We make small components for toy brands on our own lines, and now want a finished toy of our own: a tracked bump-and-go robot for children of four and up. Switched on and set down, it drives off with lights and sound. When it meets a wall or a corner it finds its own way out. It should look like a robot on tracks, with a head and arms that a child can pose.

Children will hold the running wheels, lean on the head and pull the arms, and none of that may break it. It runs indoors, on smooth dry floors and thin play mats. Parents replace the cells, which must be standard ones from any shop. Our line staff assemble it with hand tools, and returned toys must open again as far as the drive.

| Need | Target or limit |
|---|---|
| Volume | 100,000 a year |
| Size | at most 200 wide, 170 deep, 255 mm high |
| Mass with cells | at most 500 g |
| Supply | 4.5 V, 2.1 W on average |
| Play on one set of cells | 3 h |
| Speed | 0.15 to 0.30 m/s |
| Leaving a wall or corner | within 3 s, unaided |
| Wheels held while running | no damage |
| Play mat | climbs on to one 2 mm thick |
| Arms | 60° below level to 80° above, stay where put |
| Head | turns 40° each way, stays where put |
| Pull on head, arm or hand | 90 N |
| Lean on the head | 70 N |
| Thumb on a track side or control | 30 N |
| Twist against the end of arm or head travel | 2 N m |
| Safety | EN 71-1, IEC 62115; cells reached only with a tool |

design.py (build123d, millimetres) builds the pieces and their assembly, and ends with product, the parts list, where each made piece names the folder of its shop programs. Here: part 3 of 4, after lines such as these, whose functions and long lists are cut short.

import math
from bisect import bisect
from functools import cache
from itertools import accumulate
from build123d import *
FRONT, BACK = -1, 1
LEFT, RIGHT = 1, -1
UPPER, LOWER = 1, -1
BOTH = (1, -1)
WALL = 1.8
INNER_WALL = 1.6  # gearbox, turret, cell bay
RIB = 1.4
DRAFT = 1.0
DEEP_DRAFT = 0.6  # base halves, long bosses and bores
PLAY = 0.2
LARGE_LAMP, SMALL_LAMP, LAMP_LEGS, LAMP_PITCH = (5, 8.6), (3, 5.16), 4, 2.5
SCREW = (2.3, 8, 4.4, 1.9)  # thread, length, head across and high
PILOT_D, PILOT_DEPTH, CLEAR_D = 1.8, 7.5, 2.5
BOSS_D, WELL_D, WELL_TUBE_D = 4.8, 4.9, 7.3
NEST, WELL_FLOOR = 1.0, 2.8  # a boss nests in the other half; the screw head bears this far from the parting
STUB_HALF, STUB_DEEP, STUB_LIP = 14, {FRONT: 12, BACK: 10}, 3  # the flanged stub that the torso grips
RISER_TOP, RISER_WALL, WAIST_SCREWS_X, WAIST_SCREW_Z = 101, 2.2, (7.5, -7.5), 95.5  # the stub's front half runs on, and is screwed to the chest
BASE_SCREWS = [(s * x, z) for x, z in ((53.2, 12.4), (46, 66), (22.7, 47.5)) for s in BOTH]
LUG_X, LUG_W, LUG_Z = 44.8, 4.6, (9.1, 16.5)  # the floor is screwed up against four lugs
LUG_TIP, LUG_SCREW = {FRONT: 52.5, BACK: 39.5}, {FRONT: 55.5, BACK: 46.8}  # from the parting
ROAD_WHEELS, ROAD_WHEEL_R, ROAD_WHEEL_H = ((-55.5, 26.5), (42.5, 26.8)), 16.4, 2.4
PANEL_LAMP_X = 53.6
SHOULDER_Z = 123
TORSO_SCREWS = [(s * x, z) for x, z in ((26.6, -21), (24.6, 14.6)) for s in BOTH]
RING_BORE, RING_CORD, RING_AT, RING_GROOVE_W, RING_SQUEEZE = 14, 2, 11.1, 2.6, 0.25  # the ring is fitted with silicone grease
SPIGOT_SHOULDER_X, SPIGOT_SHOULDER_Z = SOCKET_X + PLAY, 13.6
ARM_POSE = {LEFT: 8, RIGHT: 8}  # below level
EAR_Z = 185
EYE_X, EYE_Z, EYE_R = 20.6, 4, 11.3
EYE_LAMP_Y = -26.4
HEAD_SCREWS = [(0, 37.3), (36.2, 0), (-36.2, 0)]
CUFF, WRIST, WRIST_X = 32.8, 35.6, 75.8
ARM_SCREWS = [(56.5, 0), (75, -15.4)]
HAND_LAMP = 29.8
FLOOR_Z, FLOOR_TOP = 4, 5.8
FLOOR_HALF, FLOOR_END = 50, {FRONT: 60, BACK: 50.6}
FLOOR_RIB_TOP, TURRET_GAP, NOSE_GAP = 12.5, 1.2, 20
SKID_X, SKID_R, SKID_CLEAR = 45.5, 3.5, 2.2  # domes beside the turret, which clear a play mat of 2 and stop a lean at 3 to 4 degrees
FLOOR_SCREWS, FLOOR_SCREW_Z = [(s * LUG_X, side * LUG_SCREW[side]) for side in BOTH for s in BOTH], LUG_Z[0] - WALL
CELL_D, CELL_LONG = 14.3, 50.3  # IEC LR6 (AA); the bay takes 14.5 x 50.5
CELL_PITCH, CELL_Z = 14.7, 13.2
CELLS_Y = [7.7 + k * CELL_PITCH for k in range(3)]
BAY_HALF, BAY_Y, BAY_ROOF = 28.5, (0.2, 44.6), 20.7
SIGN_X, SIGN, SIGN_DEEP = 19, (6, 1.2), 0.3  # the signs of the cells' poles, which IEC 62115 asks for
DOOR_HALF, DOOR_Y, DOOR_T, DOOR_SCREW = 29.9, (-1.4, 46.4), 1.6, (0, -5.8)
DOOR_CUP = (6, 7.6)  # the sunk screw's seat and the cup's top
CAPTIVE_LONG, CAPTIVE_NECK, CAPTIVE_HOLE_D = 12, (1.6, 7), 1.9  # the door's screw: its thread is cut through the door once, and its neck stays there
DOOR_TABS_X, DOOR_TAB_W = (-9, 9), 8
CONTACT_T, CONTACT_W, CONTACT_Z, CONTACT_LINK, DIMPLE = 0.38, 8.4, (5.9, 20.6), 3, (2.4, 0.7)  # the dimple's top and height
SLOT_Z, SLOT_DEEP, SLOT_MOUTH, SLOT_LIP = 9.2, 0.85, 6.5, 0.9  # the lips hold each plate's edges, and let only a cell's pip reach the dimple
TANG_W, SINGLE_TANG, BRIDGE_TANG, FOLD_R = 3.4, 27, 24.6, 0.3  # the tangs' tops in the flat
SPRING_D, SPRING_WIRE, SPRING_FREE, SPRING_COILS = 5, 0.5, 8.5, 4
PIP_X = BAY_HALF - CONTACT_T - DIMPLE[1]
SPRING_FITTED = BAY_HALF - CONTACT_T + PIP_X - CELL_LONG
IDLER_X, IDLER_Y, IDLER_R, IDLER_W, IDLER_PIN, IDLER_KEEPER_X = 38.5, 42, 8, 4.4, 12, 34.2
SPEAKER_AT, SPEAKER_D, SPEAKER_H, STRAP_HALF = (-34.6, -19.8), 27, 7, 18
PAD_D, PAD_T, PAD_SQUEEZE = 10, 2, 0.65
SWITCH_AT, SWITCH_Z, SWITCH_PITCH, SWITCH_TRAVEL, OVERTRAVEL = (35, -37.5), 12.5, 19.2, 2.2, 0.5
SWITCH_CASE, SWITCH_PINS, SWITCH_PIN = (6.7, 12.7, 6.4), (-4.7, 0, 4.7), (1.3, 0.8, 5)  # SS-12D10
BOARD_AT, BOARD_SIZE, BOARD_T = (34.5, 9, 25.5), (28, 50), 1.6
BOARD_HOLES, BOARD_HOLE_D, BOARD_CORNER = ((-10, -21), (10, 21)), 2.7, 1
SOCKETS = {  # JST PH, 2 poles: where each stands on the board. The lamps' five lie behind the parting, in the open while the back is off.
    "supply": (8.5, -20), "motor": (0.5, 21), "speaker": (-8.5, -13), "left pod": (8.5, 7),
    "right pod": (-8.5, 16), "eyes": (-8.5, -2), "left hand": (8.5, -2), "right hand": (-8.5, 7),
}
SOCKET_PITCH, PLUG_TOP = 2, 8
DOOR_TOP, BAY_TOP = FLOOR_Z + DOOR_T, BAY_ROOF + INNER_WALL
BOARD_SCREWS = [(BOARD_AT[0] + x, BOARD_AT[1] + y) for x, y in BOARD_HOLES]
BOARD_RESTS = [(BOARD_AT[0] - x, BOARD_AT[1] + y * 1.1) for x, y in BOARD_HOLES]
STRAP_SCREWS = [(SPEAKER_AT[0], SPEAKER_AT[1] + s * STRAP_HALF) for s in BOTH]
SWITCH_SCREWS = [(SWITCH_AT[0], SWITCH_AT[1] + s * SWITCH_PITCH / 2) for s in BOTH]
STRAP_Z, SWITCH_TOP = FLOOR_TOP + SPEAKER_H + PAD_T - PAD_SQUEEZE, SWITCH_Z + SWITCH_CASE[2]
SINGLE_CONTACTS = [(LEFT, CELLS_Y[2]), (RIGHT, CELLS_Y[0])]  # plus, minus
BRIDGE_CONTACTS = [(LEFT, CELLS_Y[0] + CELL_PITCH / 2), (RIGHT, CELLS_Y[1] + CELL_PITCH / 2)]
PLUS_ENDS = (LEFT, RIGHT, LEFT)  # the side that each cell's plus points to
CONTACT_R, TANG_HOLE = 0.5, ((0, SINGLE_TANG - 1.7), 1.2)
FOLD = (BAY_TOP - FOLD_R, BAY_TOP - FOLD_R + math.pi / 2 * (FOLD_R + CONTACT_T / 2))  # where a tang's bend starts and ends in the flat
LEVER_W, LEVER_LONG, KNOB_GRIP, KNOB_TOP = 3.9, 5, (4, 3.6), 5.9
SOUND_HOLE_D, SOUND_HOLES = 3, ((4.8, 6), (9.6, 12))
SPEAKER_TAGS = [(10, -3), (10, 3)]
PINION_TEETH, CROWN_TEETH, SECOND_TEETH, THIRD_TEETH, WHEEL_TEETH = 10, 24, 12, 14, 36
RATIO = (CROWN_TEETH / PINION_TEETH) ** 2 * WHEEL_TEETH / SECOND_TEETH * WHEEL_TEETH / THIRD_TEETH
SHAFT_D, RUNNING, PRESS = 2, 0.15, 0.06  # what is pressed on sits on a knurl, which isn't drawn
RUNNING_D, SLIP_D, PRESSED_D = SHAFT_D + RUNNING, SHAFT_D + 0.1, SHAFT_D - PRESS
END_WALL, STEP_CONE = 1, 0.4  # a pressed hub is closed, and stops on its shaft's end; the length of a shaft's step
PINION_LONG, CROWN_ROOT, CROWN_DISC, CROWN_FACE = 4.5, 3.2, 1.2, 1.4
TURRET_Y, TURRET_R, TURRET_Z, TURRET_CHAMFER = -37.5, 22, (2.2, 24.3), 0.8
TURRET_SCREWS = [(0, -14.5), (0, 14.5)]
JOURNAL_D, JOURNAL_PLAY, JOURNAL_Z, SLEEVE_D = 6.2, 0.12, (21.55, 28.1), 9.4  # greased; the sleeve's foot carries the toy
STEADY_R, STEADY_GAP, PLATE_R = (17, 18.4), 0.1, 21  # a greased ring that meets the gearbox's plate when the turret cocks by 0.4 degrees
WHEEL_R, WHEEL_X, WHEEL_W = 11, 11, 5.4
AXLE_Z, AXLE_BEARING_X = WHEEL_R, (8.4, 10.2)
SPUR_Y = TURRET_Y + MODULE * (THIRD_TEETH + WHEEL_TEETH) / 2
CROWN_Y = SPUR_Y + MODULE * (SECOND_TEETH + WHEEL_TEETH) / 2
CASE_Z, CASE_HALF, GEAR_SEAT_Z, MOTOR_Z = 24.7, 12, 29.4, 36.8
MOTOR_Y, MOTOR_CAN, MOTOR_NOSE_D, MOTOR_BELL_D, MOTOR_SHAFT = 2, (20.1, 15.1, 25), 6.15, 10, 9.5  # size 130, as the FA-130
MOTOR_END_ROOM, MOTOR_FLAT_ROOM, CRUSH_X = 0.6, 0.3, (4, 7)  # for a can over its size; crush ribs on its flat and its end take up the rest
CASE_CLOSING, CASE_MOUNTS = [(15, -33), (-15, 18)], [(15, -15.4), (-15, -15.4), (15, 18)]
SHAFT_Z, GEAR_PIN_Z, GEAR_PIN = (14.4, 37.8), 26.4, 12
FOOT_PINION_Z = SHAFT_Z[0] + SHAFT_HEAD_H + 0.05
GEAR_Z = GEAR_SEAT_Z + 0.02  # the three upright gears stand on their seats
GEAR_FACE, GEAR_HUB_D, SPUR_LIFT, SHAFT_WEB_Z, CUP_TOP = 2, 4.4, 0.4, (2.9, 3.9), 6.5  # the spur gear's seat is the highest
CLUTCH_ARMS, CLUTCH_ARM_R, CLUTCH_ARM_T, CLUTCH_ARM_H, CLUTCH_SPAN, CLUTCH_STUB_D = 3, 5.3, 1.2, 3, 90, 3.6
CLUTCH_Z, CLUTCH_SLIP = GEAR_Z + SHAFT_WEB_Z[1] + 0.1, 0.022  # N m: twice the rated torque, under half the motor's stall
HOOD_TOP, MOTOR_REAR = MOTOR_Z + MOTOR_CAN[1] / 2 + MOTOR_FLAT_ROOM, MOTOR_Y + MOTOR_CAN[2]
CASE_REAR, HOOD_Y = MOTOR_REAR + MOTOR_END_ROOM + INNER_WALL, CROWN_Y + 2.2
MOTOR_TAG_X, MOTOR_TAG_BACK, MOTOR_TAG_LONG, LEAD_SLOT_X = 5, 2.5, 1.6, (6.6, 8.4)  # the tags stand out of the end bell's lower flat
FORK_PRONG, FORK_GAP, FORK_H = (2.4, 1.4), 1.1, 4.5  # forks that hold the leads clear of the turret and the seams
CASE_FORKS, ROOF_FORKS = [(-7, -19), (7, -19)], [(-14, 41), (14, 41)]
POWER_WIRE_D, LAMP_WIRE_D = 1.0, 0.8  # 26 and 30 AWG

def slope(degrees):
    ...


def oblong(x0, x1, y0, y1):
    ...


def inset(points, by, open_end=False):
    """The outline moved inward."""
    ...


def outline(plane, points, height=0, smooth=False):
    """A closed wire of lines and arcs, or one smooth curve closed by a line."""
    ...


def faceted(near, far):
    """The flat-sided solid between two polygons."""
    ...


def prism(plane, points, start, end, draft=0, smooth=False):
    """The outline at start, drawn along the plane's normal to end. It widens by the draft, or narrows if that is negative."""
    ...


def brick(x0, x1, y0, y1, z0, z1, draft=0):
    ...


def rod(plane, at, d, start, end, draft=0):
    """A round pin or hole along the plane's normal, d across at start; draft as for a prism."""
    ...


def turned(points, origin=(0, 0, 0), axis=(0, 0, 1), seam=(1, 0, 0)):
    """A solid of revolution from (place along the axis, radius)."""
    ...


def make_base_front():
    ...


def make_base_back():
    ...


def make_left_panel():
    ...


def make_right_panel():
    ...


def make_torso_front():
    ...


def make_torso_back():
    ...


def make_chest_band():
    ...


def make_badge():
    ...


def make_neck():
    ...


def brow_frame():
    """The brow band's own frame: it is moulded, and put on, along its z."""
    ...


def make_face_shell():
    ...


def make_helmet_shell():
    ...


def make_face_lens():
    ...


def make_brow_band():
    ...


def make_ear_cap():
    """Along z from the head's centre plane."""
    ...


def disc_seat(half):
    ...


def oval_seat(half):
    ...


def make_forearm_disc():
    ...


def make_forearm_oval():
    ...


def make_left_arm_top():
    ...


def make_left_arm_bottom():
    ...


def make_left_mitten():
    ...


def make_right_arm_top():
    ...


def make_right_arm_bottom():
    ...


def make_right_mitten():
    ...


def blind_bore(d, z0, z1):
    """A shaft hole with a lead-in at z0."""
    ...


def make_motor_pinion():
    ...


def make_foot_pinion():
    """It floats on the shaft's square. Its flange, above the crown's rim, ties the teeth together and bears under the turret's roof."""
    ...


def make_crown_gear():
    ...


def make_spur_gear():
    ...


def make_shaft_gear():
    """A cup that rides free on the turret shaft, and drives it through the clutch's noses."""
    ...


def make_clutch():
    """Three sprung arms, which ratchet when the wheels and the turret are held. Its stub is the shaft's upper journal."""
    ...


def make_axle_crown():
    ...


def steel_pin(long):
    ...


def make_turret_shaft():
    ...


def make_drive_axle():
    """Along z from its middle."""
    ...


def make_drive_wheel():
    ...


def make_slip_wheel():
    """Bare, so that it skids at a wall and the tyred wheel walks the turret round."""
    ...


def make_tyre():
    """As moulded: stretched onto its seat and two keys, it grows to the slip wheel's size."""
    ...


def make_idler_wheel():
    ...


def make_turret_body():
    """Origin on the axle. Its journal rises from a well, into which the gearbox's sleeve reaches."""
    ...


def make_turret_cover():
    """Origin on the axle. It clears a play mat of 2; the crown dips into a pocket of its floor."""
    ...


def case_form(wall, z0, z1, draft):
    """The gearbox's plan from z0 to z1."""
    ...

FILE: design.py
def case_ears(spots, z0, z1):
    return [prism(Plane.XY, [(x / 1.35, y - 3), (x, y - 3), (x + math.copysign(3, x), y, "arc"), (x, y + 3), (x / 1.35, y + 3)], z0, z1)
            for x, y in spots]


def motor_seats():
    """Notches for the motor's nose and its end bell, which place its shaft."""
    across = Plane.XZ.shift_origin((0, 0, MOTOR_Z))
    return [rod(across, (0, 0), MOTOR_NOSE_D + 0.1, 3 - MOTOR_Y, -MOTOR_Y), rod(across, (0, 0), MOTOR_BELL_D + 0.1, 1 - MOTOR_REAR, -MOTOR_REAR - 20)]


def lead_slots():
    """The motor is laid in with its leads soldered on."""
    x0, x1 = LEAD_SLOT_X
    return [brick(s * x0, s * x1, MOTOR_REAR, CASE_REAR + 1, CASE_Z + INNER_WALL + 0.4, MOTOR_Z, DEEP_DRAFT) for s in BOTH]


def forks(spots, z):
    """Pairs of prongs, between which leads that run across are pressed."""
    wide, thick = FORK_PRONG
    return [brick(x - wide / 2, x + wide / 2, y + s * (FORK_GAP / 2 + 0.1), y + s * (FORK_GAP / 2 + thick), z + FORK_H, z, DRAFT)
            for x, y in spots for s in BOTH]


def over_plate():
    """The room above the gearbox's round plate."""
    return rod(Plane.XY, (0, TURRET_Y), 2 * PLATE_R, CASE_Z + INNER_WALL, MOTOR_Z)


def make_gearbox_lower():
    """What stands on the round plate is drafted from it, and the rest from the joint face."""
    floor, under_ears, (front, rear) = CASE_Z + INNER_WALL, MOTOR_Z - INNER_WALL, CASE_CLOSING
    seats = ((SPUR_Y, GEAR_SEAT_Z + SPUR_LIFT), (CROWN_Y, GEAR_SEAT_Z))
    with BuildPart() as case:
        add(case_form(0, MOTOR_Z, CASE_Z, -DEEP_DRAFT))
        add(rod(Plane.XY, (0, TURRET_Y), 2 * PLATE_R, floor, CASE_Z, -DRAFT))
        add(case_form(0, MOTOR_Z, floor, DEEP_DRAFT) & over_plate())
        add(case_ears(CASE_MOUNTS + [rear], under_ears, MOTOR_Z))
        for (x, y), start, end, draft in ((front, MOTOR_Z, floor, DRAFT), (rear, under_ears, MOTOR_Z - PILOT_DEPTH - 1, -DRAFT)):
            add([rod(Plane.XY, (x, y), BOSS_D + 0.6, start, end, draft), brick(x / 1.35, x, y - 1, y + 1, start, end, draft)])
        add(case_form(INNER_WALL, MOTOR_Z, floor, -DEEP_DRAFT), mode=Mode.SUBTRACT)
        add(brick(-CASE_HALF + 1, CASE_HALF - 1, MOTOR_Y - 0.1 - RIB, MOTOR_Y - 0.1, MOTOR_Z, floor - 0.2, DEEP_DRAFT))
        add([brick(-CASE_HALF + 1, CASE_HALF - 1, y, y + RIB, MOTOR_Z - MOTOR_CAN[1] / 2 - PLAY, floor - 0.2, DRAFT) for y in (MOTOR_Y + 5, MOTOR_Y + 18)])
        add([rod(Plane.XY, (0, TURRET_Y), SLEEVE_D, end, floor - 0.2, DRAFT) for end in (GEAR_SEAT_Z, JOURNAL_Z[0] + 0.05)])
        add([rod(Plane.XY, (0, y), BOSS_D, top, floor - 0.2, DRAFT) for y, top in seats])
        add(turret_socket(), mode=Mode.SUBTRACT)
        add([rod(Plane.XY, (0, y), SLIP_D, GEAR_PIN_Z, top) for y, top in seats], mode=Mode.SUBTRACT)
        add(motor_seats() + lead_slots(), mode=Mode.SUBTRACT)
        add([rod(Plane.XY, at, PILOT_D, MOTOR_Z, end, -DEEP_DRAFT) for at, end in ((front, floor), (rear, MOTOR_Z - PILOT_DEPTH))], mode=Mode.SUBTRACT)
        add([rod(Plane.XY, at, CLEAR_D, MOTOR_Z, under_ears) for at in CASE_MOUNTS], mode=Mode.SUBTRACT)
    return case.part


def turret_socket():
    """The journal's bearing. The shaft runs in the turret, and passes clear through the seat above."""
    r, foot, top = (JOURNAL_D + JOURNAL_PLAY) / 2, JOURNAL_Z[0] + 0.05, JOURNAL_Z[1] + 0.15
    return turned([(foot - 1, 0), (foot - 1, r + 0.3), (foot, r + 0.3), (foot + 0.3, r), (top, r - (top - foot) * slope(DEEP_DRAFT)),
                   (top, CLEAR_D / 2), (GEAR_SEAT_Z, CLEAR_D / 2), (GEAR_SEAT_Z, 0)], (0, TURRET_Y, 0))


def crush_ribs():
    """Sharp ribs that just touch a can of nominal size, and give way to a larger one."""
    flat, wall, roof = HOOD_TOP - MOTOR_FLAT_ROOM, MOTOR_REAR + MOTOR_END_ROOM + 0.1, HOOD_TOP + 0.2
    on_flat = [prism(Plane.XZ, [(x - 0.6, roof), (x, flat), (x + 0.6, roof)], -MOTOR_Y - 3, 6 - MOTOR_REAR) for x in (CRUSH_X[0], -CRUSH_X[0])]
    on_end = [faceted(*([Vector(x - h, wall, z), Vector(x, wall - h, z), Vector(x + h, wall, z)] for h, z in ((0.25, MOTOR_Z), (0.78, roof))))
              for x in (CRUSH_X[1], -CRUSH_X[1])]
    return on_flat + on_end


def make_gearbox_upper():
    top, hood = MOTOR_Z + INNER_WALL, oblong(-CASE_HALF, CASE_HALF, HOOD_Y, CASE_REAR)
    stub_top, pin_top = SHAFT_Z[1] + END_WALL + 0.6, GEAR_PIN_Z + GEAR_PIN + PLAY
    with BuildPart() as cover:
        add(case_form(0, MOTOR_Z, top, 0))
        add(case_ears(CASE_CLOSING + CASE_MOUNTS, MOTOR_Z, top))
        add(prism(Plane.XY, hood, top, HOOD_TOP + INNER_WALL, -DRAFT))
        add([rod(Plane.XY, (0, y), d, top - 0.2, end + 1.2, -DRAFT)
             for y, d, end in ((TURRET_Y, CLUTCH_STUB_D + 2 * INNER_WALL, stub_top), (SPUR_Y, BOSS_D, pin_top), (CROWN_Y, BOSS_D, pin_top))])
        add(forks(CASE_FORKS, top))
        add(prism(Plane.XY, inset(hood, INNER_WALL), MOTOR_Z, HOOD_TOP, -DRAFT), mode=Mode.SUBTRACT)
        add(brick(-5, 5, CROWN_Y + 3.6, MOTOR_Y - 3, MOTOR_Z, HOOD_TOP - 3, -DRAFT), mode=Mode.SUBTRACT)
        add(brick(-CASE_HALF + 1, CASE_HALF - 1, MOTOR_Y - 0.1 - RIB, MOTOR_Y - 0.1, MOTOR_Z, HOOD_TOP + 0.2, DEEP_DRAFT))
        add(crush_ribs())
        add(motor_seats(), mode=Mode.SUBTRACT)
        add(blind_bore(CLUTCH_STUB_D + RUNNING, MOTOR_Z, stub_top).moved(Location((0, TURRET_Y, 0))), mode=Mode.SUBTRACT)
        add([rod(Plane.XY, (0, y), SLIP_D, MOTOR_Z, pin_top) for y in (SPUR_Y, CROWN_Y)], mode=Mode.SUBTRACT)
        add([rod(Plane.XY, at, CLEAR_D, MOTOR_Z, top) for at in CASE_CLOSING + CASE_MOUNTS], mode=Mode.SUBTRACT)
    return cover.part


# ---------------------------------------------------------------- Floor, cell bay and electrics

def door_form(grow, z0, z1):
    x, y = DOOR_SCREW
    ear = [(x - 4.4, DOOR_Y[0]), (x - 4.4, y), (x, y - 4.4, "arc"), (x + 4.4, y), (x + 4.4, DOOR_Y[0])]
    return prism(Plane.XY, inset([*ear, (DOOR_HALF, DOOR_Y[0]), (DOOR_HALF, DOOR_Y[1]), (-DOOR_HALF, DOOR_Y[1]), (-DOOR_HALF, DOOR_Y[0])],
                                 -grow), z0, z1)


def bay_room():
    return brick(-BAY_HALF, BAY_HALF, *BAY_Y, BAY_ROOF, FLOOR_Z, DEEP_DRAFT)


def tab_windows(y1, z0):
    return [brick(x - DOOR_TAB_W / 2 - PLAY, x + DOOR_TAB_W / 2 + PLAY, BAY_Y[1] - 1, y1, z0, FLOOR_TOP + 1.9) for x in DOOR_TABS_X]


def tang_slot(end, y):
    """Through the bay's roof; its outer edge is eased for the tang that is folded over it."""
    section = [(BAY_HALF - 1, BAY_ROOF), (BAY_HALF, BAY_ROOF), (BAY_HALF, BAY_TOP - FOLD_R), (BAY_HALF + FOLD_R, BAY_TOP), (BAY_HALF - 1, BAY_TOP)]
    return prism(Plane.XZ, [(end * x, z) for x, z in section], -y - TANG_W / 2 - PLAY, -y + TANG_W / 2 + PLAY)


def tall_posts():
    """(place, top) of the posts that are cored from below."""
    return [(at, MOTOR_Z - INNER_WALL) for at in CASE_MOUNTS[:2]] + [(at, BOARD_AT[2]) for at in BOARD_SCREWS]


def floor_ribs():
    """They lead the robot's weight from the front screws round the turret to the gearbox's posts and the cell bay."""
    r, top, y = TURRET_R + TURRET_GAP + 0.15, FLOOR_RIB_TOP, -LUG_SCREW[FRONT]
    half, edge = LUG_X - LUG_W / 2 - 0.5, FLOOR_HALF - 0.3
    with BuildPart() as ribs:
        add(rod(Plane.XY, (0, TURRET_Y), 2 * (r + RIB), top, FLOOR_TOP, DRAFT))
        add(brick(-half, half, y - RIB / 2, y + RIB / 2, top, FLOOR_TOP, DRAFT))
        add([brick(s * (edge - RIB), s * edge, y - 2, -2 * NEST, top, FLOOR_TOP, DRAFT) for s in BOTH])
        add([brick(x - RIB / 2, x + RIB / 2, y0, BAY_Y[0] - 1, BAY_ROOF, FLOOR_TOP, DRAFT) for x, y0 in CASE_MOUNTS[:2]])
        add(rod(Plane.XY, (0, TURRET_Y), 2 * r, top, FLOOR_TOP, -DRAFT), mode=Mode.SUBTRACT)
        add(brick(-NOSE_GAP / 2 - 2, NOSE_GAP / 2 + 2, 2 * y, TURRET_Y, top, FLOOR_TOP, -DRAFT), mode=Mode.SUBTRACT)
        add(rod(Plane.XY, SPEAKER_AT, SPEAKER_D + 2 * PLAY, FLOOR_TOP, top, DRAFT), mode=Mode.SUBTRACT)
    return ribs.part


def floor_wells():
    """The heads of the floor's screws lie sunk in these."""
    return [rod(Plane.XY, at, WELL_D, FLOOR_SCREW_Z, FLOOR_Z, DRAFT) for at in FLOOR_SCREWS]


def door_cup(grow=0):
    return rod(Plane.XY, DOOR_SCREW, WELL_TUBE_D + 2 * grow, DOOR_CUP[1], FLOOR_Z + 1, 2 * DRAFT)


def door_well():
    return rod(Plane.XY, DOOR_SCREW, WELL_D, DOOR_CUP[0], FLOOR_Z, DRAFT)


def contact_slots():
    """Two hooked ribs at each end of each cell, open toward the door."""
    mouth, edge, lip = SLOT_MOUTH / 2, CONTACT_W / 2 + PLAY, BAY_HALF - SLOT_DEEP
    hook = [(BAY_HALF + 1, edge), (lip, edge), (lip, mouth), (lip - SLOT_LIP, mouth), (lip - SLOT_LIP, edge + 1.2), (BAY_HALF + 1, edge + 1.2)]
    return [prism(Plane.XY, [(end * x, y + s * across) for x, across in hook], SLOT_Z, BAY_ROOF + 0.1, DEEP_DRAFT)
            for end in BOTH for y in CELLS_Y for s in BOTH]


def skids(wall=0):
    """Hollow domes under the floor; with wall, their hollows."""
    r, middle = SKID_R - wall, SKID_CLEAR + SKID_R
    top = FLOOR_TOP if wall else middle
    dome = [(middle - r, 0), (middle - r * 0.6, r * 0.8, "arc"), (middle - r * 0.28, r * 0.96), (top, r), (top, 0)]
    return [turned(dome, (s * SKID_X, TURRET_Y, 0)) for s in BOTH]


def switch_cradle():
    """An upright channel at each end of the switch, with a ledge in each corner."""
    (x, y), (wide, long, _) = SWITCH_AT, SWITCH_CASE
    a, b = wide / 2 + 0.1, long / 2 + 0.1
    with BuildPart() as cradle:
        add([brick(x - a - 1.2, x + a + 1.2, y + s * (b - 1.3), y + s * (b + 1.2), SWITCH_TOP, FLOOR_TOP, DEEP_DRAFT) for s in BOTH])
        add(brick(x - a, x + a, y - b, y + b, SWITCH_Z, SWITCH_TOP, DEEP_DRAFT), mode=Mode.SUBTRACT)
        add(brick(x - a + 1.2, x + a - 1.2, y - b + 0.1, y + b - 0.1, FLOOR_TOP, SWITCH_Z, DEEP_DRAFT), mode=Mode.SUBTRACT)
    return cradle.part


def make_floor():
    door_post, door_thread = DOOR_CUP[0] + CAPTIVE_LONG + 2, DOOR_CUP[0] + CAPTIVE_NECK[1]
    posts = [(at, STRAP_Z) for at in STRAP_SCREWS] + [(at, SWITCH_TOP) for at in SWITCH_SCREWS]
    pilots = [*((at, top, FLOOR_TOP) for at, top in posts), *((at, top, top - PILOT_DEPTH) for at, top in tall_posts()),
              (CASE_MOUNTS[2], MOTOR_Z - INNER_WALL, BAY_TOP)]
    with BuildPart() as floor:
        with BuildSketch(Plane.XY.offset(FLOOR_Z)):
            Polygon(*oblong(-FLOOR_HALF, FLOOR_HALF, -FLOOR_END[FRONT], FLOOR_END[BACK]), align=None)
            with Locations((0, TURRET_Y)):
                Circle(TURRET_R + TURRET_GAP, mode=Mode.SUBTRACT)
                Rectangle(NOSE_GAP, 2 * TURRET_R, align=(Align.CENTER, Align.MAX), mode=Mode.SUBTRACT)
            with Locations(*((s * IDLER_X, IDLER_Y + 2) for s in BOTH)):
                Rectangle(IDLER_W + 0.6, 2 * IDLER_R + 5, mode=Mode.SUBTRACT)
            with Locations(SWITCH_AT):
                Rectangle(KNOB_GRIP[0] + 0.6, KNOB_GRIP[1] + SWITCH_TRAVEL + 2 * OVERTRAVEL, mode=Mode.SUBTRACT)
            with Locations(SPEAKER_AT):  # grille
                Circle(SOUND_HOLE_D / 2, mode=Mode.SUBTRACT)
                for radius, count in SOUND_HOLES:
                    with PolarLocations(radius, count):
                        Circle(SOUND_HOLE_D / 2, mode=Mode.SUBTRACT)
        extrude(amount=FLOOR_TOP - FLOOR_Z)
        with BuildSketch(Plane.XY.offset(FLOOR_TOP)):
            with Locations(SPEAKER_AT):
                Circle(SPEAKER_D / 2 + PLAY + 1.2)
                Circle(SPEAKER_D / 2 + PLAY, mode=Mode.SUBTRACT)
        extrude(amount=2.4)
        add(door_form(WALL, FLOOR_TOP, FLOOR_TOP + INNER_WALL))
        add(brick(-BAY_HALF - INNER_WALL, BAY_HALF + INNER_WALL, BAY_Y[0] - INNER_WALL, BAY_Y[1] + INNER_WALL, BAY_TOP, FLOOR_TOP, DEEP_DRAFT))
        add([floor_ribs(), switch_cradle(), *skids(), *forks(ROOF_FORKS, BAY_TOP)])
        add([brick(s * (IDLER_X + t * (IDLER_W / 2 + 0.4)), s * (IDLER_X + t * (IDLER_PIN / 2 + 1.3)), IDLER_Y - 2.6, IDLER_Y + 2.6, IDLER_R + 0.7,
                   FLOOR_TOP, DRAFT) for s in BOTH for t in BOTH])
        add([rod(Plane.XY, at, WELL_TUBE_D, LUG_Z[0], FLOOR_TOP, DRAFT) for at in FLOOR_SCREWS])
        add(rod(Plane.XY, DOOR_SCREW, WELL_TUBE_D + 2 * (PLAY + RIB), DOOR_CUP[1] + WALL + PLAY, FLOOR_TOP, DRAFT))
        add([rod(Plane.XY, at, BOSS_D, top, FLOOR_TOP, DRAFT) for at, top in posts])
        add([rod(Plane.XY, at, 5.6, top, FLOOR_TOP, DRAFT) for at, top in (*tall_posts(), (DOOR_SCREW, door_post))])
        add(rod(Plane.XY, CASE_MOUNTS[2], BOSS_D, MOTOR_Z - INNER_WALL, BAY_TOP, DRAFT))
        add([rod(Plane.XY, at, 3, BOARD_AT[2], z, DRAFT) for at, z in zip(BOARD_RESTS, (FLOOR_TOP, BAY_TOP))])
        add([door_form(PLAY, FLOOR_Z, DOOR_TOP), bay_room(), *tab_windows(DOOR_Y[1] + PLAY, FLOOR_Z), *tab_windows(FLOOR_END[BACK], FLOOR_TOP)],
            mode=Mode.SUBTRACT)
        add([door_cup(PLAY), *floor_wells(), *skids(INNER_WALL)], mode=Mode.SUBTRACT)
        add([brick(-BAY_HALF + 3, BAY_HALF - 3, y - 0.6, y + 0.6, BAY_ROOF - 2.8, BAY_ROOF) for _, y in BRIDGE_CONTACTS])
        add(contact_slots())
        add([tang_slot(end, y) for end in BOTH for y in CELLS_Y], mode=Mode.SUBTRACT)
        with BuildSketch(Plane.XY.offset(BAY_ROOF)):
            with Locations(*((s * SIGN_X, y) for s in BOTH for y in CELLS_Y)):
                Rectangle(*SIGN, rotation=90)
            with Locations(*((end * SIGN_X, y) for end, y in zip(PLUS_ENDS, CELLS_Y))):
                Rectangle(*SIGN)
        extrude(amount=SIGN_DEEP, mode=Mode.SUBTRACT)
        seat = [(-SLIP_D / 2, 3), (-SLIP_D / 2, 0), (0, -SHAFT_D / 2, "arc"), (SLIP_D / 2, 0), (SLIP_D / 2, 3)]
        add([prism(Plane.YZ.shift_origin((0, IDLER_Y, IDLER_R)), seat, s * (IDLER_X - IDLER_PIN / 2 - PLAY), s * (IDLER_X + IDLER_PIN / 2 + PLAY))
             for s in BOTH], mode=Mode.SUBTRACT)
        add([rod(Plane.XY, at, PILOT_D, top, end, -DEEP_DRAFT) for at, top, end in pilots], mode=Mode.SUBTRACT)
        add([rod(Plane.XY, at, 2.8, top - PILOT_DEPTH - RIB, FLOOR_Z, DRAFT) for at, top in tall_posts()], mode=Mode.SUBTRACT)
        add([rod(Plane.XY, DOOR_SCREW, CLEAR_D + PLAY, door_thread, DOOR_CUP[1], DRAFT),
             rod(Plane.XY, DOOR_SCREW, PILOT_D, door_thread, door_post - 1.2, -DEEP_DRAFT)], mode=Mode.SUBTRACT)
        add([rod(Plane.XY, at, CLEAR_D, FLOOR_SCREW_Z, LUG_Z[0]) for at in FLOOR_SCREWS], mode=Mode.SUBTRACT)
    return floor.part


def make_battery_door():
    rear = DOOR_Y[1]
    tab = [(rear - 1.5, DOOR_TOP - 0.2), (rear - 1.5, FLOOR_TOP + 1.5), (rear + 2, FLOOR_TOP + 1.3), (rear + 2, FLOOR_TOP + 0.1),
           (rear, FLOOR_TOP + 0.1), (rear, DOOR_TOP - 0.2)]
    with BuildPart() as door:
        add(door_form(0, FLOOR_Z, DOOR_TOP))
        chamfer(door.edges().filter_by(Axis.X).group_by(Axis.Y)[-1].sort_by(Axis.Z)[0], 0.9)
        add([prism(Plane.YZ, tab, x - DOOR_TAB_W / 2, x + DOOR_TAB_W / 2) for x in DOOR_TABS_X])
        add(door_cup())
        add([door_well(), rod(Plane.XY, DOOR_SCREW, CAPTIVE_HOLE_D, *DOOR_CUP)], mode=Mode.SUBTRACT)
    return door.part


def fingers(count):
    """Where a contact's fingers stand: one for each cell that it touches."""
    return [(k - (count - 1) / 2) * CELL_PITCH for k in range(count)]


def contact_outline(count):
    """A contact in the flat. Each finger ends in a tang that goes through the bay's roof."""
    (z0, z1), tang, points = CONTACT_Z, SINGLE_TANG if count == 1 else BRIDGE_TANG, []
    side = [(CONTACT_W / 2, z0 + CONTACT_LINK), (CONTACT_W / 2, z1), (TANG_W / 2, z1), (TANG_W / 2, tang)]
    for x in fingers(count):
        points += [(x - u, z) for u, z in side] + [(x + u, z) for u, z in side[::-1]]
    return [(points[0][0], z0), *points[1:-1], (points[-1][0], z0)][::-1]


def flat_contact(count):
    top, high = DIMPLE
    with BuildPart() as plate:
        with BuildSketch() as flat:
            Polygon(*contact_outline(count), align=None)
            fillet(flat.vertices(), CONTACT_R)
            if count == 1:
                with Locations(TANG_HOLE[0]):
                    Circle(TANG_HOLE[1] / 2, mode=Mode.SUBTRACT)
        extrude(amount=CONTACT_T)
        for z, mode in ((CONTACT_T, Mode.ADD), (0, Mode.SUBTRACT)):  # the dimple meets a cell's pip, or centres a spring
            add([rod(Plane.XY, (x, CELL_Z), top, z + high, z, 45) for x in fingers(count)], mode=mode)
    return plate.part


def contact(count):
    """As fitted: its fingers stand in the bay's slots, and its tangs are folded outward over the wall."""
    flat, (start, end), wide = flat_contact(count), FOLD, CELL_PITCH
    fold = Axis((0, start, -FOLD_R), (-1, 0, 0))
    with BuildPart() as plate:
        add(flat & brick(-wide, wide, 0, start, -2, 2))
        for x in fingers(count):
            add(Solid.revolve(Face(outline(Plane.XZ, oblong(x - TANG_W / 2, x + TANG_W / 2, 0, CONTACT_T), -start)), 90, fold))
            add((flat & brick(x - TANG_W, x + TANG_W, end, 2 * end, -1, 1)).translate((0, start - end, 0)).rotate(fold, 90))
    return plate.part


def make_single_contact():
    return contact(1)


def make_bridge_contact():
    return contact(2)


def make_contact_spring():
    with BuildPart() as spring:
        with BuildSketch():
            Circle(SPRING_D / 2)
            Circle(SPRING_D / 2 - SPRING_WIRE, mode=Mode.SUBTRACT)
        extrude(amount=SPRING_FITTED)
    return spring.part


def make_speaker_strap():
    with BuildPart() as strap:
        with BuildSketch():
            SlotCenterToCenter(2 * STRAP_HALF, PAD_D - 2, rotation=90)
            with GridLocations(0, 2 * STRAP_HALF, 1, 2):
                Circle(CLEAR_D / 2, mode=Mode.SUBTRACT)
        extrude(amount=INNER_WALL)
    return strap.part


def make_switch_strap():
    """It holds the switch down in its cradle; the pins stand through its slot."""
    with BuildPart() as strap:
        with BuildSketch():
            SlotCenterToCenter(SWITCH_PITCH, SWITCH_CASE[0], rotation=90)
            Rectangle(SWITCH_PIN[0] + 1, 2 * SWITCH_PINS[-1] + SWITCH_PIN[1] + 1, mode=Mode.SUBTRACT)
            with GridLocations(0, SWITCH_PITCH, 1, 2):
                Circle(CLEAR_D / 2, mode=Mode.SUBTRACT)
        extrude(amount=INNER_WALL)
    return strap.part


def make_switch_knob():
    """It slips over the switch's lever, and its flange rides on the floor. Origin on the floor's top."""
    (wide, long), socket_half = KNOB_GRIP, LEVER_W / 2 + 0.08
    half = socket_half + 1.2
    with BuildPart() as knob:
        add(brick(-half - 0.8, half + 0.8, -half, half, 0.05, 1.4))
        add(brick(-wide / 2, wide / 2, -long / 2, long / 2, 0.05, -2.9))
        add(brick(-half, half, -half, half, 1.4, KNOB_TOP, -DRAFT))
        add(brick(-socket_half, socket_half, -socket_half, socket_half, SWITCH_Z - LEVER_LONG - FLOOR_TOP - PLAY, KNOB_TOP, DEEP_DRAFT),
            mode=Mode.SUBTRACT)
    return knob.part


def make_board():
    with BuildPart() as board:
        with BuildSketch():
            RectangleRounded(*BOARD_SIZE, BOARD_CORNER)
            with Locations(*BOARD_HOLES):
                Circle(BOARD_HOLE_D / 2, mode=Mode.SUBTRACT)
        extrude(amount=BOARD_T)
    return board.part


# ---------------------------------------------------------------- Bought parts

def tapping_screw(d, long, head_d, head_h):
    r = d / 2
    with BuildPart() as part:
        add(turned([(-long, 0), (-long, 0.21 * r), (0.8 * d - long, r), (0, r), (0, head_d / 2), (0.58 * head_h, head_d / 2), (head_h, head_d / 3),
                    (head_h, 0)]))
        with BuildSketch(Plane.XY.offset(head_h)):
            Rectangle(d, 0.5)
            Rectangle(0.5, d)
        extrude(amount=-r, mode=Mode.SUBTRACT)
    return part.part


def make_screw():
    return tapping_screw(*SCREW)


def make_door_screw():
    """A captive screw: behind its thread the shank is thinner than the hole in the door."""
    (d, _, *head), (neck, plain) = SCREW, CAPTIVE_NECK
    with BuildPart() as part:
        add(tapping_screw(d, CAPTIVE_LONG, *head))
        with BuildSketch():
            Circle(d)
            Circle(neck / 2, mode=Mode.SUBTRACT)
        extrude(amount=-plain, mode=Mode.SUBTRACT)
    return part.part


def make_speaker_pad():
    with BuildPart() as pad:
        Cylinder(PAD_D / 2, PAD_T, align=(Align.CENTER, Align.CENTER, Align.MIN))
    return pad.part


def make_gear_pin():
    return steel_pin(GEAR_PIN)


def make_idler_pin():
    return steel_pin(IDLER_PIN)


def make_friction_ring():
    with BuildPart() as ring:
        Torus((RING_BORE + RING_CORD) / 2, RING_CORD / 2)
    return ring.part


def lamp(d, high):
    r = d / 2
    with BuildPart() as led:
        add(turned([(0, 0), (0, r + 0.4), (1, r + 0.4), (1, r), (high - r, r), (high - r * 0.2, r * 0.6, "arc"), (high, 0)]))
        with GridLocations(LAMP_PITCH, 0, 2, 1):
            Box(0.5, 0.5, LAMP_LEGS, align=(Align.CENTER, Align.CENTER, Align.MAX))
    return led.part


def make_large_lamp():
    return lamp(*LARGE_LAMP)


def make_small_lamp():
    return lamp(*SMALL_LAMP)


def make_cell():
    r = CELL_D / 2
    with BuildPart() as cell:
        add(turned([(0, 0), (0, r - 0.4), (0.5, r), (48.6, r), (49.1, r - 0.4), (49.1, 2.55), (CELL_LONG, 2.55), (CELL_LONG, 0)]))
    return cell.part


def make_motor_can():
    wide, high, long = MOTOR_CAN
    with BuildPart() as can:
        with BuildSketch():
            Circle(wide / 2)
            Rectangle(wide, high, mode=Mode.INTERSECT)
        extrude(amount=-long)
        add([rod(Plane.XY, (0, 0), MOTOR_NOSE_D, 0, 1.6), rod(Plane.XY, (0, 0), MOTOR_BELL_D, -long, -long - 2)])
        tag = MOTOR_TAG_BACK - long
        add([brick(s * MOTOR_TAG_X - 0.9, s * MOTOR_TAG_X + 0.9, 1 - high / 2, -high / 2 - MOTOR_TAG_LONG, tag - 0.2, tag + 0.2) for s in BOTH])
        add(rod(Plane.XY, (0, 0), SHAFT_D + 0.1, 1.6, 1 - long), mode=Mode.SUBTRACT)
    return can.part


def make_motor_shaft():
    with BuildPart() as shaft:
        add(rod(Plane.XY, (0, 0), SHAFT_D, 1.1 - MOTOR_CAN[2], MOTOR_SHAFT))
    return shaft.part


def make_speaker():
    r = SPEAKER_D / 2
    with BuildPart() as speaker:
        add(turned([(0.8, 0), (0.8, r - 1.5), (0, r - 1.5), (0, r), (2.2, r), (3.6, 7), (SPEAKER_H, 7), (SPEAKER_H, 0)]))
        add([brick(x - 1, x + 1, y - 0.9, y + 0.9, 2, 4) for x, y in SPEAKER_TAGS])
    return speaker.part


def make_switch_body():
    """SS-12D10 slide switch, lever down."""
    (wide, long, high), (a, b, pin), half = SWITCH_CASE, SWITCH_PIN, LEVER_W / 2 + 0.1
    reach = (LEVER_W + SWITCH_TRAVEL) / 2
    with BuildPart() as body:
        add(brick(-wide / 2, wide / 2, -long / 2, long / 2, 0, high))
        add([brick(-a / 2, a / 2, y - b / 2, y + b / 2, high, high + pin) for y in SWITCH_PINS])
        add([brick(-half, half, -reach, reach, 0, 0.6), brick(-half - 0.7, half + 0.7, -reach - 1, reach + 1, 0.6, 3)], mode=Mode.SUBTRACT)
    return body.part


def make_switch_lever():
    half = LEVER_W / 2
    with BuildPart() as lever:
        add(brick(-half, half, -half, half, -LEVER_LONG, 1))
        add(brick(-half - 0.7, half + 0.7, -half - 0.8, half + 0.8, 0.65, 2.95))
    return lever.part


def make_socket():
    """JST B2B-PH-K; the slot keys the plug. Its two pins, soldered through the board, aren't drawn"""
    with BuildPart() as housing:
        add(brick(-2.95, 2.95, -2.25, 2.25, 0, 6))
        add([brick(-2.45, 2.45, -1.75, 1.75, 1.2, 6), brick(-0.6, 0.6, 1.5, 2.25, 2, 6)], mode=Mode.SUBTRACT)
    return housing.part


def make_plug():
    """JST PHR-2."""
    with BuildPart() as plug:
        add(brick(-2.46, 2.46, -1.76, 1.76, 1.2, 6))
        add([brick(-0.5, 0.5, 1.5, 2.25, 2.4, 6), brick(-2.9, 2.9, -2.25, 2.25, 6, PLUG_TOP)])
    return plug.part


# ---------------------------------------------------------------- Places

def toward(origin, way, x_dir=None):
    """A place whose z points that way."""
    return Location(Plane(origin, x_dir=x_dir, z_dir=way))


TORSO_AT, HEAD_AT, TURRET_AT = Pos(0, 0, SHOULDER_Z), Pos(0, 0, EAR_Z), Pos(0, TURRET_Y, AXLE_Z)
ARM_AT = {hand: TORSO_AT * Rot(ARM_POSE[hand], 0, 0) for hand in BOTH}


def on_arm(hand, seat):
    o = seat.origin
    return ARM_AT[hand] * toward((hand * o.X, o.Y, o.Z), seat.z_dir, (1, 0, 0))


def from_behind(frame, spots):
    return [frame * toward((x, WELL_FLOOR, z), (0, 1, 0)) for x, z in spots]


def from_below(frame, spots):
    return [frame * toward((x, y, -WELL_FLOOR), (0, 0, -1)) for x, y in spots]


def contact_at(end, y):
    return toward((end * BAY_HALF, y, 0), (-end, 0, 0), (0, -end, 0))


PANEL_LAMPS = [toward((hand * PANEL_LAMP_X, y, z), (hand, 0, 0), (0, 0, 1)) for hand in BOTH for y, z in ROAD_WHEELS]
EYE_LAMPS = [HEAD_AT * toward((s * EYE_X, EYE_LAMP_Y, EYE_Z), (0, -1, 0), (0, 0, 1)) for s in BOTH]
HAND_LAMPS = [ARM_AT[hand] * toward((hand * WRIST_X, -HAND_LAMP, 0), (0, -1, 0), (0, 0, 1)) for hand in BOTH]
SOCKETS_AT = {name: Pos(BOARD_AT) * Pos(x, y, BOARD_T) for name, (x, y) in SOCKETS.items()}
MOTOR_AT = toward((0, MOTOR_Y, MOTOR_Z), (0, -1, 0), (1, 0, 0))
SWITCH_ON = Pos(SWITCH_AT[0], SWITCH_AT[1] - SWITCH_TRAVEL / 2, 0)

# ---------------------------------------------------------------- Wiring

def wire(colour, start, first_way, route, end, last_way, d=LAMP_WIRE_D):
    """A lead between two terminals. start, end and the route's points are (body, place)."""
    spots = [(body, Vector(at)) for body, at in (start, *route, end)]
    ways = [Vector(first_way), *(((b[1] - a[1]).normalized() + (c[1] - b[1]).normalized()) for a, b, c in zip(spots, spots[1:], spots[2:])),
            Vector(last_way)]
    return {"d": d, "finish": f"{colour} plastic", "through": [[body, [round(v, 2) for v in at], [round(v, 3) for v in way.normalized()]]
                                                               for (body, at), way in zip(spots, ways)]}


def pole(name, sign):
    return "frame", SOCKETS_AT[name].position + Vector(-sign * SOCKET_PITCH / 2, 0, PLUG_TOP)


def leg(body, lamp_at, sign):
    return body, (lamp_at * Pos(sign * LAMP_PITCH / 2, 0, -LAMP_LEGS)).position


def harness():
    """Red leads are plus, black leads minus; the two of a pair run side by side. Those that cross the chassis lie in its forks."""
    up, down, leads = (0, 0, 1), (0, 0, -1), []

    def along(points, aside=(0, 0, 0), body="frame"):
        return [(body, Vector(p) + Vector(aside)) for p in points]

    def aim(lamp_at, way=1):
        return Plane(lamp_at).z_dir * way

    def through(spots, z):
        return [(x + dx, y, z) for x, y in spots for dx in (-FORK_PRONG[0], FORK_PRONG[0])]

    case_top = MOTOR_Z + INNER_WALL
    switch_pin = [("frame", (SWITCH_AT[0], SWITCH_AT[1] + y, SWITCH_TOP + SWITCH_PIN[2])) for y in SWITCH_PINS]
    eye = BAY_HALF + FOLD_R + TANG_HOLE[0][1] - TANG_HOLE[1] / 2 - FOLD[1]  # a lead is soldered to the rim of a tang's eye
    plus_tang, minus_tang = (("frame", (end * eye, y, BAY_TOP + CONTACT_T)) for end, y in SINGLE_CONTACTS)
    leads.append(wire("red", plus_tang, up, along([(35, 40, 28), (38.5, 39, 23.5), (38, 31, 19.5), (38, 14, 17), (39, -17, 18), (40, -27, 26),
                                                   (37.5, -35, 31)]), switch_pin[1], down, POWER_WIRE_D))
    leads.append(wire("red", switch_pin[0], up, along([(37, -40, 33), (41, -28, 40), (42, -16, 42)]), pole("supply", 1), down, POWER_WIRE_D))
    leads.append(wire("black", minus_tang, up, along([(-29, 1, 32), (-21, -17, 41), *through(CASE_FORKS, case_top + 3.6), (24, -20.5, 43), (39, -18, 39.5),
                                                      (44.5, -14, 40)]), pole("supply", -1), down, POWER_WIRE_D))
    for sign, colour in ((1, "red"), (-1, "black")):
        gap, slot = sign * 0.65, sign * sum(LEAD_SLOT_X) / 2
        low = MOTOR_Z - MOTOR_CAN[1] / 2 - MOTOR_TAG_LONG
        to_motor = [(31, 33, 38.5), (22, 36, 29.5), (11, 34.5, 28)]
        if sign < 0:
            to_motor = [(34, 35, 37.5), (23, 37.8, 27), (12, 37.2, 26.5), (0, 37, 27), (-6.5, 34.5, 27.5)]
        leads.append(wire(colour, pole("motor", sign), up, along([*to_motor, (slot, CASE_REAR + 0.5, low + 0.2), (slot, CASE_REAR - 2, low + 0.1)]),
                          ("frame", (sign * MOTOR_TAG_X, MOTOR_REAR - MOTOR_TAG_BACK, low)), (-sign, -1, 0), POWER_WIRE_D))
        x, y = SPEAKER_TAGS[sign > 0]
        route = along([(24, -9, 41), (17, -18.6, 40.6)], (0, 0, 0.8 * gap)) + along(through(CASE_FORKS, case_top + 1.7)[::-1], (0, 0, 0.8 * gap))
        route += along([(-19, -21, 37), (-24, -20, 26)], (0, 2 * gap, 0))
        leads.append(wire(colour, pole("speaker", sign), up, route, ("frame", (SPEAKER_AT[0] + x, SPEAKER_AT[1] + y, FLOOR_TOP + 4)), down))
        across = along([(23.5, 28, 41), (21.5, 37, 37), (21, 41.5, 29.5)], (-gap, 0, 0))
        across += along([*through(ROOF_FORKS, BAY_TOP + 2)[::-1], (-36, 42.5, 26.5)], (0, 0, gap))
        for hand, name, route in ((LEFT, "left pod", along([(42, 21, 42), (40, 32, 39), (41, 41, 30)], (-gap, 0, 0))), (RIGHT, "right pod", across)):
            front, rear = PANEL_LAMPS[1 - hand], PANEL_LAMPS[2 - hand]
            leads.append(wire(colour, pole(name, sign), up, route, leg("frame", rear, sign), aim(rear)))
            link = [(hand * x, y, z) for x, y, z in ((45, -51, 29), (48, -36, 38), (52, 0, 50), (48, 26, 38), (45, 38, 29))]
            leads.append(wire(colour, leg("frame", front, sign), aim(front, -1), along(link, (0, 0, 1.5 * gap)), leg("frame", rear, sign), aim(rear)))

        def climb(y, x):
            """From the board up the waist and the riser, with a bow of slack for the joint above."""
            return (along([(20, y, 41), (15.5, y, 46), (x + 9, y * 0.5 - 3, 57)], (0, gap, 0))
                    + along([(x + 1, y * 0.2 - 4, 72), (x, -4, 86), (x, -3, 99), (x, 2, 107)], (gap, 0, 0)))

        route = climb(2, 0) + along([(0, 0, 119)], (gap, 0, 0))
        route += along([(0, 0, 140), (1, 0, 160), (12, -5, 180), (20, -13, 188)], (0, gap, gap), "neck")
        leads.append(wire(colour, pole("eyes", sign), up, route, leg("neck", EYE_LAMPS[0], sign), aim(EYE_LAMPS[0])))
        link = along([(15, -14, 190), (0, -12, 192), (-15, -14, 190)], (0, 0, 2 * gap), "neck")
        leads.append(wire(colour, leg("neck", EYE_LAMPS[0], sign), aim(EYE_LAMPS[0], -1), link, leg("neck", EYE_LAMPS[1], sign), aim(EYE_LAMPS[1])))
        for hand, name, lamp_at, start in ((LEFT, "left", HAND_LAMPS[0], [(38, 10, 41.5), (28, 10, 41.5)]), (RIGHT, "right", HAND_LAMPS[1], [])):
            body = f"{name} shoulder"
            inside = [(30, 0), (42, -1), (50.5, -4.6), (57, -5.3), (64, -5.2), (68.4, -11.5), (70.4, -18.4)]
            route = along(start, (0, gap, 0)) + climb(10 - 2.5 * hand, hand * 3.2)
            route += along([(hand * 9, -1.5, 116), (hand * 17, 0, 122)], (0.6 * gap, hand * -gap, 0))
            route += [(body, (ARM_AT[hand] * Pos(hand * x, y, gap)).position) for x, y in inside]
            leads.append(wire(colour, pole(f"{name} hand", sign), up, route, leg(body, lamp_at, sign), aim(lamp_at)))
    return leads


if __name__ == "__main__":
    screw, ring = make_screw(), make_friction_ring()
    large_lamp, small_lamp, cell, spring = make_large_lamp(), make_small_lamp(), make_cell(), make_contact_spring()
    ear_cap, disc, oval = make_ear_cap(), make_forearm_disc(), make_forearm_oval()
    idler, idler_pin, gear_pin = make_idler_wheel(), make_idler_pin(), make_gear_pin()
    single, bridge, jst_socket, jst_plug = make_single_contact(), make_bridge_contact(), make_socket(), make_plug()
    assembly = Compound(children=[
        make_floor(),  # Floor-1
        make_base_front(),  # Base front-1
        make_base_back(),  # Base back-1
        make_left_panel(),  # Left panel-1
        make_right_panel(),  # Right panel-1
        *[at * large_lamp for at in PANEL_LAMPS],  # Panel LED
        *[at * screw for at in from_behind(Location(), BASE_SCREWS)],  # Base screw
        *[toward((*at, FLOOR_SCREW_Z), (0, 0, -1)) * screw for at in FLOOR_SCREWS],  # Floor screw
        make_battery_door(),  # Battery door-1
        toward((*DOOR_SCREW, DOOR_CUP[0]), (0, 0, -1)) * make_door_screw(),  # Door screw-1
        *[contact_at(*at) * single for at in SINGLE_CONTACTS],  # Single contact
        *[contact_at(*at) * bridge for at in BRIDGE_CONTACTS],  # Bridge contact
        *[toward((-end * (BAY_HALF - CONTACT_T), y, CELL_Z), (end, 0, 0)) * spring for end, y in zip(PLUS_ENDS, CELLS_Y)],  # Contact spring
        *[toward((end * (PIP_X - CELL_LONG), y, CELL_Z), (end, 0, 0)) * cell for end, y in zip(PLUS_ENDS, CELLS_Y)],  # Cell
        Pos(*SPEAKER_AT, FLOOR_TOP) * make_speaker(),  # Speaker-1
        Pos(*SPEAKER_AT, FLOOR_TOP + SPEAKER_H) * make_speaker_pad(),  # Speaker pad-1
        Pos(*SPEAKER_AT, STRAP_Z) * make_speaker_strap(),  # Speaker strap-1
        *[Pos(*at, STRAP_Z + INNER_WALL) * screw for at in STRAP_SCREWS],  # Strap screw
        Pos(*SWITCH_AT, SWITCH_Z) * make_switch_body(),  # Switch body-1
        SWITCH_ON * Pos(0, 0, SWITCH_Z) * make_switch_lever(),  # Switch lever-1
        SWITCH_ON * Pos(0, 0, FLOOR_TOP) * make_switch_knob(),  # Switch knob-1
        Pos(*SWITCH_AT, SWITCH_TOP) * make_switch_strap(),  # Switch strap-1
        *[Pos(*at, SWITCH_TOP + INNER_WALL) * screw for at in SWITCH_SCREWS],  # Switch screw
        Pos(BOARD_AT) * make_board(),  # Board-1
        *[Pos(*at, BOARD_AT[2] + BOARD_T) * screw for at in BOARD_SCREWS],  # Board screw
        *[at * jst_socket for at in SOCKETS_AT.values()],  # Socket
        *[at * jst_plug for at in SOCKETS_AT.values()],  # Plug
        *[toward((s * IDLER_X, IDLER_Y, IDLER_R), (s, 0, 0)) * idler for s in BOTH],  # Idler wheel
        *[toward((s * (IDLER_X - IDLER_PIN / 2), IDLER_Y, IDLER_R), (s, 0, 0)) * idler_pin for s in BOTH],  # Idler pin
        make_gearbox_lower(),  # Gearbox lower-1
        make_gearbox_upper(),  # Gearbox upper-1
        *[Pos(*at, MOTOR_Z + INNER_WALL) * screw for at in CASE_CLOSING + CASE_MOUNTS],  # Gearbox screw
        MOTOR_AT * make_motor_can(),  # Motor can-1
        MOTOR_AT * make_motor_shaft(),  # Motor shaft-1
        MOTOR_AT * Pos(0, 0, MOTOR_SHAFT - PINION_LONG) * make_motor_pinion(),  # Motor pinion-1
        *[Pos(0, y, GEAR_PIN_Z) * gear_pin for y in (SPUR_Y, CROWN_Y)],  # Gear pin
        Pos(0, CROWN_Y, GEAR_Z) * Rot(0, 0, 180 / SECOND_TEETH - 90) * make_crown_gear(),  # Crown gear-1
        Pos(0, SPUR_Y, GEAR_Z + SPUR_LIFT) * Rot(0, 0, -90) * make_spur_gear(),  # Spur gear-1
        Pos(0, TURRET_Y, GEAR_Z) * Rot(0, 0, 180 / WHEEL_TEETH) * make_shaft_gear(),  # Shaft gear-1
        Pos(0, TURRET_Y, CLUTCH_Z) * Rot(0, 0, 180 / WHEEL_TEETH) * make_clutch(),  # Clutch-1
        Pos(0, TURRET_Y, SHAFT_Z[0]) * Rot(0, 0, 180 / PINION_TEETH) * make_turret_shaft(),  # Turret shaft-1
        Pos(0, TURRET_Y, FOOT_PINION_Z) * Rot(0, 0, 180 / PINION_TEETH) * make_foot_pinion(),  # Foot pinion-1
        TURRET_AT * make_turret_body(),  # Turret body-1
        TURRET_AT * make_turret_cover(),  # Turret cover-1
        *[at * screw for at in from_below(TURRET_AT, TURRET_SCREWS)],  # Turret screw
        TURRET_AT * toward((0, 0, 0), (1, 0, 0)) * make_drive_axle(),  # Drive axle-1
        TURRET_AT * toward((CROWN_ROOT, 0, 0), (-1, 0, 0), (0, 0, 1)) * make_axle_crown(),  # Axle crown-1
        TURRET_AT * toward((WHEEL_X, 0, 0), (1, 0, 0)) * make_drive_wheel(),  # Drive wheel-1
        TURRET_AT * toward((WHEEL_X, 0, 0), (1, 0, 0)) * make_tyre(),  # Tyre-1
        TURRET_AT * toward((-WHEEL_X, 0, 0), (-1, 0, 0)) * make_slip_wheel(),  # Slip wheel-1
        TORSO_AT * make_torso_front(),  # Torso front-1
        TORSO_AT * make_torso_back(),  # Torso back-1
        TORSO_AT * make_chest_band(),  # Chest band-1
        TORSO_AT * make_badge(),  # Badge-1
        *[toward((x, RISER_WALL - STUB_DEEP[FRONT], WAIST_SCREW_Z), (0, 1, 0)) * screw for x in WAIST_SCREWS_X],  # Waist screw
        *[at * screw for at in from_behind(TORSO_AT, TORSO_SCREWS)],  # Torso screw
        ARM_AT[LEFT] * make_left_arm_top(),  # Left arm top-1
        ARM_AT[LEFT] * make_left_arm_bottom(),  # Left arm bottom-1
        ARM_AT[LEFT] * make_left_mitten(),  # Left mitten-1
        ARM_AT[RIGHT] * make_right_arm_top(),  # Right arm top-1
        ARM_AT[RIGHT] * make_right_arm_bottom(),  # Right arm bottom-1
        ARM_AT[RIGHT] * make_right_mitten(),  # Right mitten-1
        *[on_arm(hand, disc_seat(UPPER)) * disc for hand in BOTH],  # Forearm disc
        *[on_arm(hand, oval_seat(UPPER)) * oval for hand in BOTH],  # Forearm oval
        *[at * small_lamp for at in HAND_LAMPS],  # Hand LED
        *[at * screw for hand in BOTH for at in from_below(ARM_AT[hand], [(hand * x, y) for x, y in ARM_SCREWS])],  # Arm screw
        *[TORSO_AT * toward((hand * (SPIGOT_SHOULDER_X - RING_AT), 0, 0), (1, 0, 0)) * ring for hand in BOTH],  # Friction ring
        TORSO_AT * Pos(0, 0, SPIGOT_SHOULDER_Z - RING_AT) * ring,  # Friction ring-3
        HEAD_AT * make_neck(),  # Neck-1
        HEAD_AT * make_face_shell(),  # Face shell-1
        HEAD_AT * make_helmet_shell(),  # Helmet shell-1
        HEAD_AT * make_face_lens(),  # Face lens-1
        HEAD_AT * brow_frame() * make_brow_band(),  # Brow band-1
        *[HEAD_AT * toward((0, 0, 0), (s, 0, 0), (0, 0, 1)) * ear_cap for s in BOTH],  # Ear cap
        *[at * large_lamp for at in EYE_LAMPS],  # Eye LED
        *[at * screw for at in from_behind(HEAD_AT, HEAD_SCREWS)],  # Head screw
    ])

    # The green pieces are of clear, tinted ABS, which the lamps shine through
    BLACK, GREEN, SILVER, WHITE = "#17171a plastic", "#6fd41e plastic", "#c9cbd0 paint", "#efeee6 plastic"
    MADE = {
        ("ABS", BLACK): ["Floor", "Base front", "Base back", "Battery door", "Speaker strap", "Switch strap", "Switch knob", "Turret cover",
                         "Torso front", "Torso back",
                         "Left arm top", "Left arm bottom", "Right arm top", "Right arm bottom", "Neck", "Face shell", "Helmet shell"],
        ("ABS", GREEN): ["Left panel", "Right panel", "Left mitten", "Right mitten", "Face lens"],
        ("ABS", SILVER): ["Chest band", "Badge", "Forearm disc", "Forearm oval", "Brow band", "Ear cap"],
        ("ABS", WHITE): ["Gearbox lower", "Gearbox upper"],
        ("acetal (POM)", WHITE): ["Motor pinion", "Foot pinion", "Crown gear", "Spur gear", "Shaft gear", "Clutch", "Axle crown"],
        ("acetal (POM)", BLACK): ["Turret body"],
        ("PP", BLACK): ["Drive wheel", "Slip wheel", "Idler wheel"],
        ("TPE", "black rubber"): ["Tyre"],
        ("cold-heading steel C10C", "nickel"): ["Turret shaft", "Drive axle"],
        ("steel DC01", "nickel"): ["Single contact", "Bridge contact"],
        ("spring steel", "nickel"): ["Contact spring"],
        ("FR4", "green"): ["Board"],
    }
    FOLDED = ("Single contact", "Bridge contact")
    MOTOR, SWITCH, AMBER = "130-size DC motor 3-6 V 0.3 A, knurled shaft", "slide switch SS-12D10 3 A 125 V", "#ff5a14 plastic"
    BOUGHT = {
        **{f"{name} screw": {"bought": f"TAPPING {SCREW[0]}x{SCREW[1]}"}
           for name in ("Base", "Floor", "Switch", "Strap", "Board", "Gearbox", "Turret", "Waist", "Torso", "Arm", "Head")},
        "Door screw": {"bought": f"captive thread-forming screw {SCREW[0]} x {CAPTIVE_LONG}, necked", "material": "steel",
                       "finish": "zinc steel", "grams": 0.4,
                       "threads": [{"male": True, "d": SCREW[0], "pitch": -1, "from": [0, 0, -CAPTIVE_NECK[1]], "to": [0, 0, -CAPTIVE_LONG]}]},
        "Speaker pad": {"bought": f"self-adhesive foam pad {PAD_D} x {PAD_T}", "material": "foam", "finish": "black rubber", "grams": 0.02},
        "Gear pin": {"bought": f"ISO2338 {SHAFT_D}x{GEAR_PIN}"},
        "Idler pin": {"bought": f"ISO2338 {SHAFT_D}x{IDLER_PIN}"},
        "Friction ring": {"bought": f"ORING {RING_BORE}x{RING_CORD}"},
        "Cell": {"bought": "CELL AA"},
        "Panel LED": {"bought": "LED 5", "finish": AMBER},
        "Eye LED": {"bought": "LED 5", "finish": AMBER},
        "Hand LED": {"bought": "LED 3", "finish": AMBER},
        "Motor can": {"bought": MOTOR, "material": "steel", "finish": "zinc steel", "grams": 16},
        "Motor shaft": {"bought": MOTOR, "material": "steel", "finish": "steel", "grams": 0.9},
        "Switch body": {"bought": SWITCH, "material": "steel", "finish": "nickel", "grams": 1.5},
        "Switch lever": {"bought": SWITCH, "material": "PA6", "finish": "black plastic", "grams": 0.2},
        "Speaker": {"bought": "speaker 27 mm 8 ohm 0.25 W", "material": "steel", "finish": "zinc steel", "grams": 6},
        "Socket": {"bought": "JST B2B-PH-K socket, 2 poles, 2 A", "material": "PA6", "finish": WHITE, "grams": 0.2},
        "Plug": {"bought": "JST PHR-2 plug, 2 poles, 2 A", "material": "PA6", "finish": WHITE, "grams": 0.1},
    }

    def copies(name, *numbers):
        return [f"{name}-{k}" for k in numbers or (1,)]

    def put(names, way=None, travel=30):
        return {"put": [names] if isinstance(names, str) else names, **({"from": way, "travel": travel} if way else {})}

    def hinge(name, on, at, axis, **more):
        return {"name": name, "type": "hinge", "on": on, "moves": name, "at": at, "axis": axis, **more}

    UP, DOWN, AHEAD, BEHIND, TO_LEFT, TO_RIGHT = [0, 0, 1], [0, 0, -1], [0, -1, 0], [0, 1, 0], [1, 0, 0], [-1, 0, 0]
    ARMS = {"Left": (LEFT, 1), "Right": (RIGHT, 2)}

    def arm_steps(name, hand, k):
        way = list(Plane(ARM_AT[hand]).z_dir)
        under = [-v for v in way]
        return {"group": f"{name.lower()} arm", "steps": [
            put(f"{name} arm top-1"), put(f"Forearm disc-{k}", way, 8),
            put(f"Forearm oval-{k}", list(Plane(on_arm(hand, oval_seat(UPPER))).z_dir), 8),
            put(f"Hand LED-{k}", under, 20), {"put": [f"{name} mitten-1"], "path": [[2 * v for v in under], list(Plane(ARM_AT[hand]).y_dir * -12)]},
            put(f"{name} arm bottom-1", under, 25),
            put(copies("Arm screw", 2 * k - 1, 2 * k), under, 25), put(f"Friction ring-{k}", [-hand, 0, 0], 8)]}

    LAST_STAGE = CROWN_TEETH / PINION_TEETH
    SHAFT_RATIO = RATIO / LAST_STAGE  # 18.5 to the upright shaft and 44.4 to the axle: 180 rpm, 0.21 m/s
    product = {
        "name": "Tracked bump-and-go toy robot",
        "yearly": 100000,
        "pieces": {**{name: {"folder": name.lower().replace(" ", "_"), "material": material, "finish": finish,
                             **({"set": True} if name in FOLDED else {})}
                      for (material, finish), names in MADE.items() for name in names}, **BOUGHT},
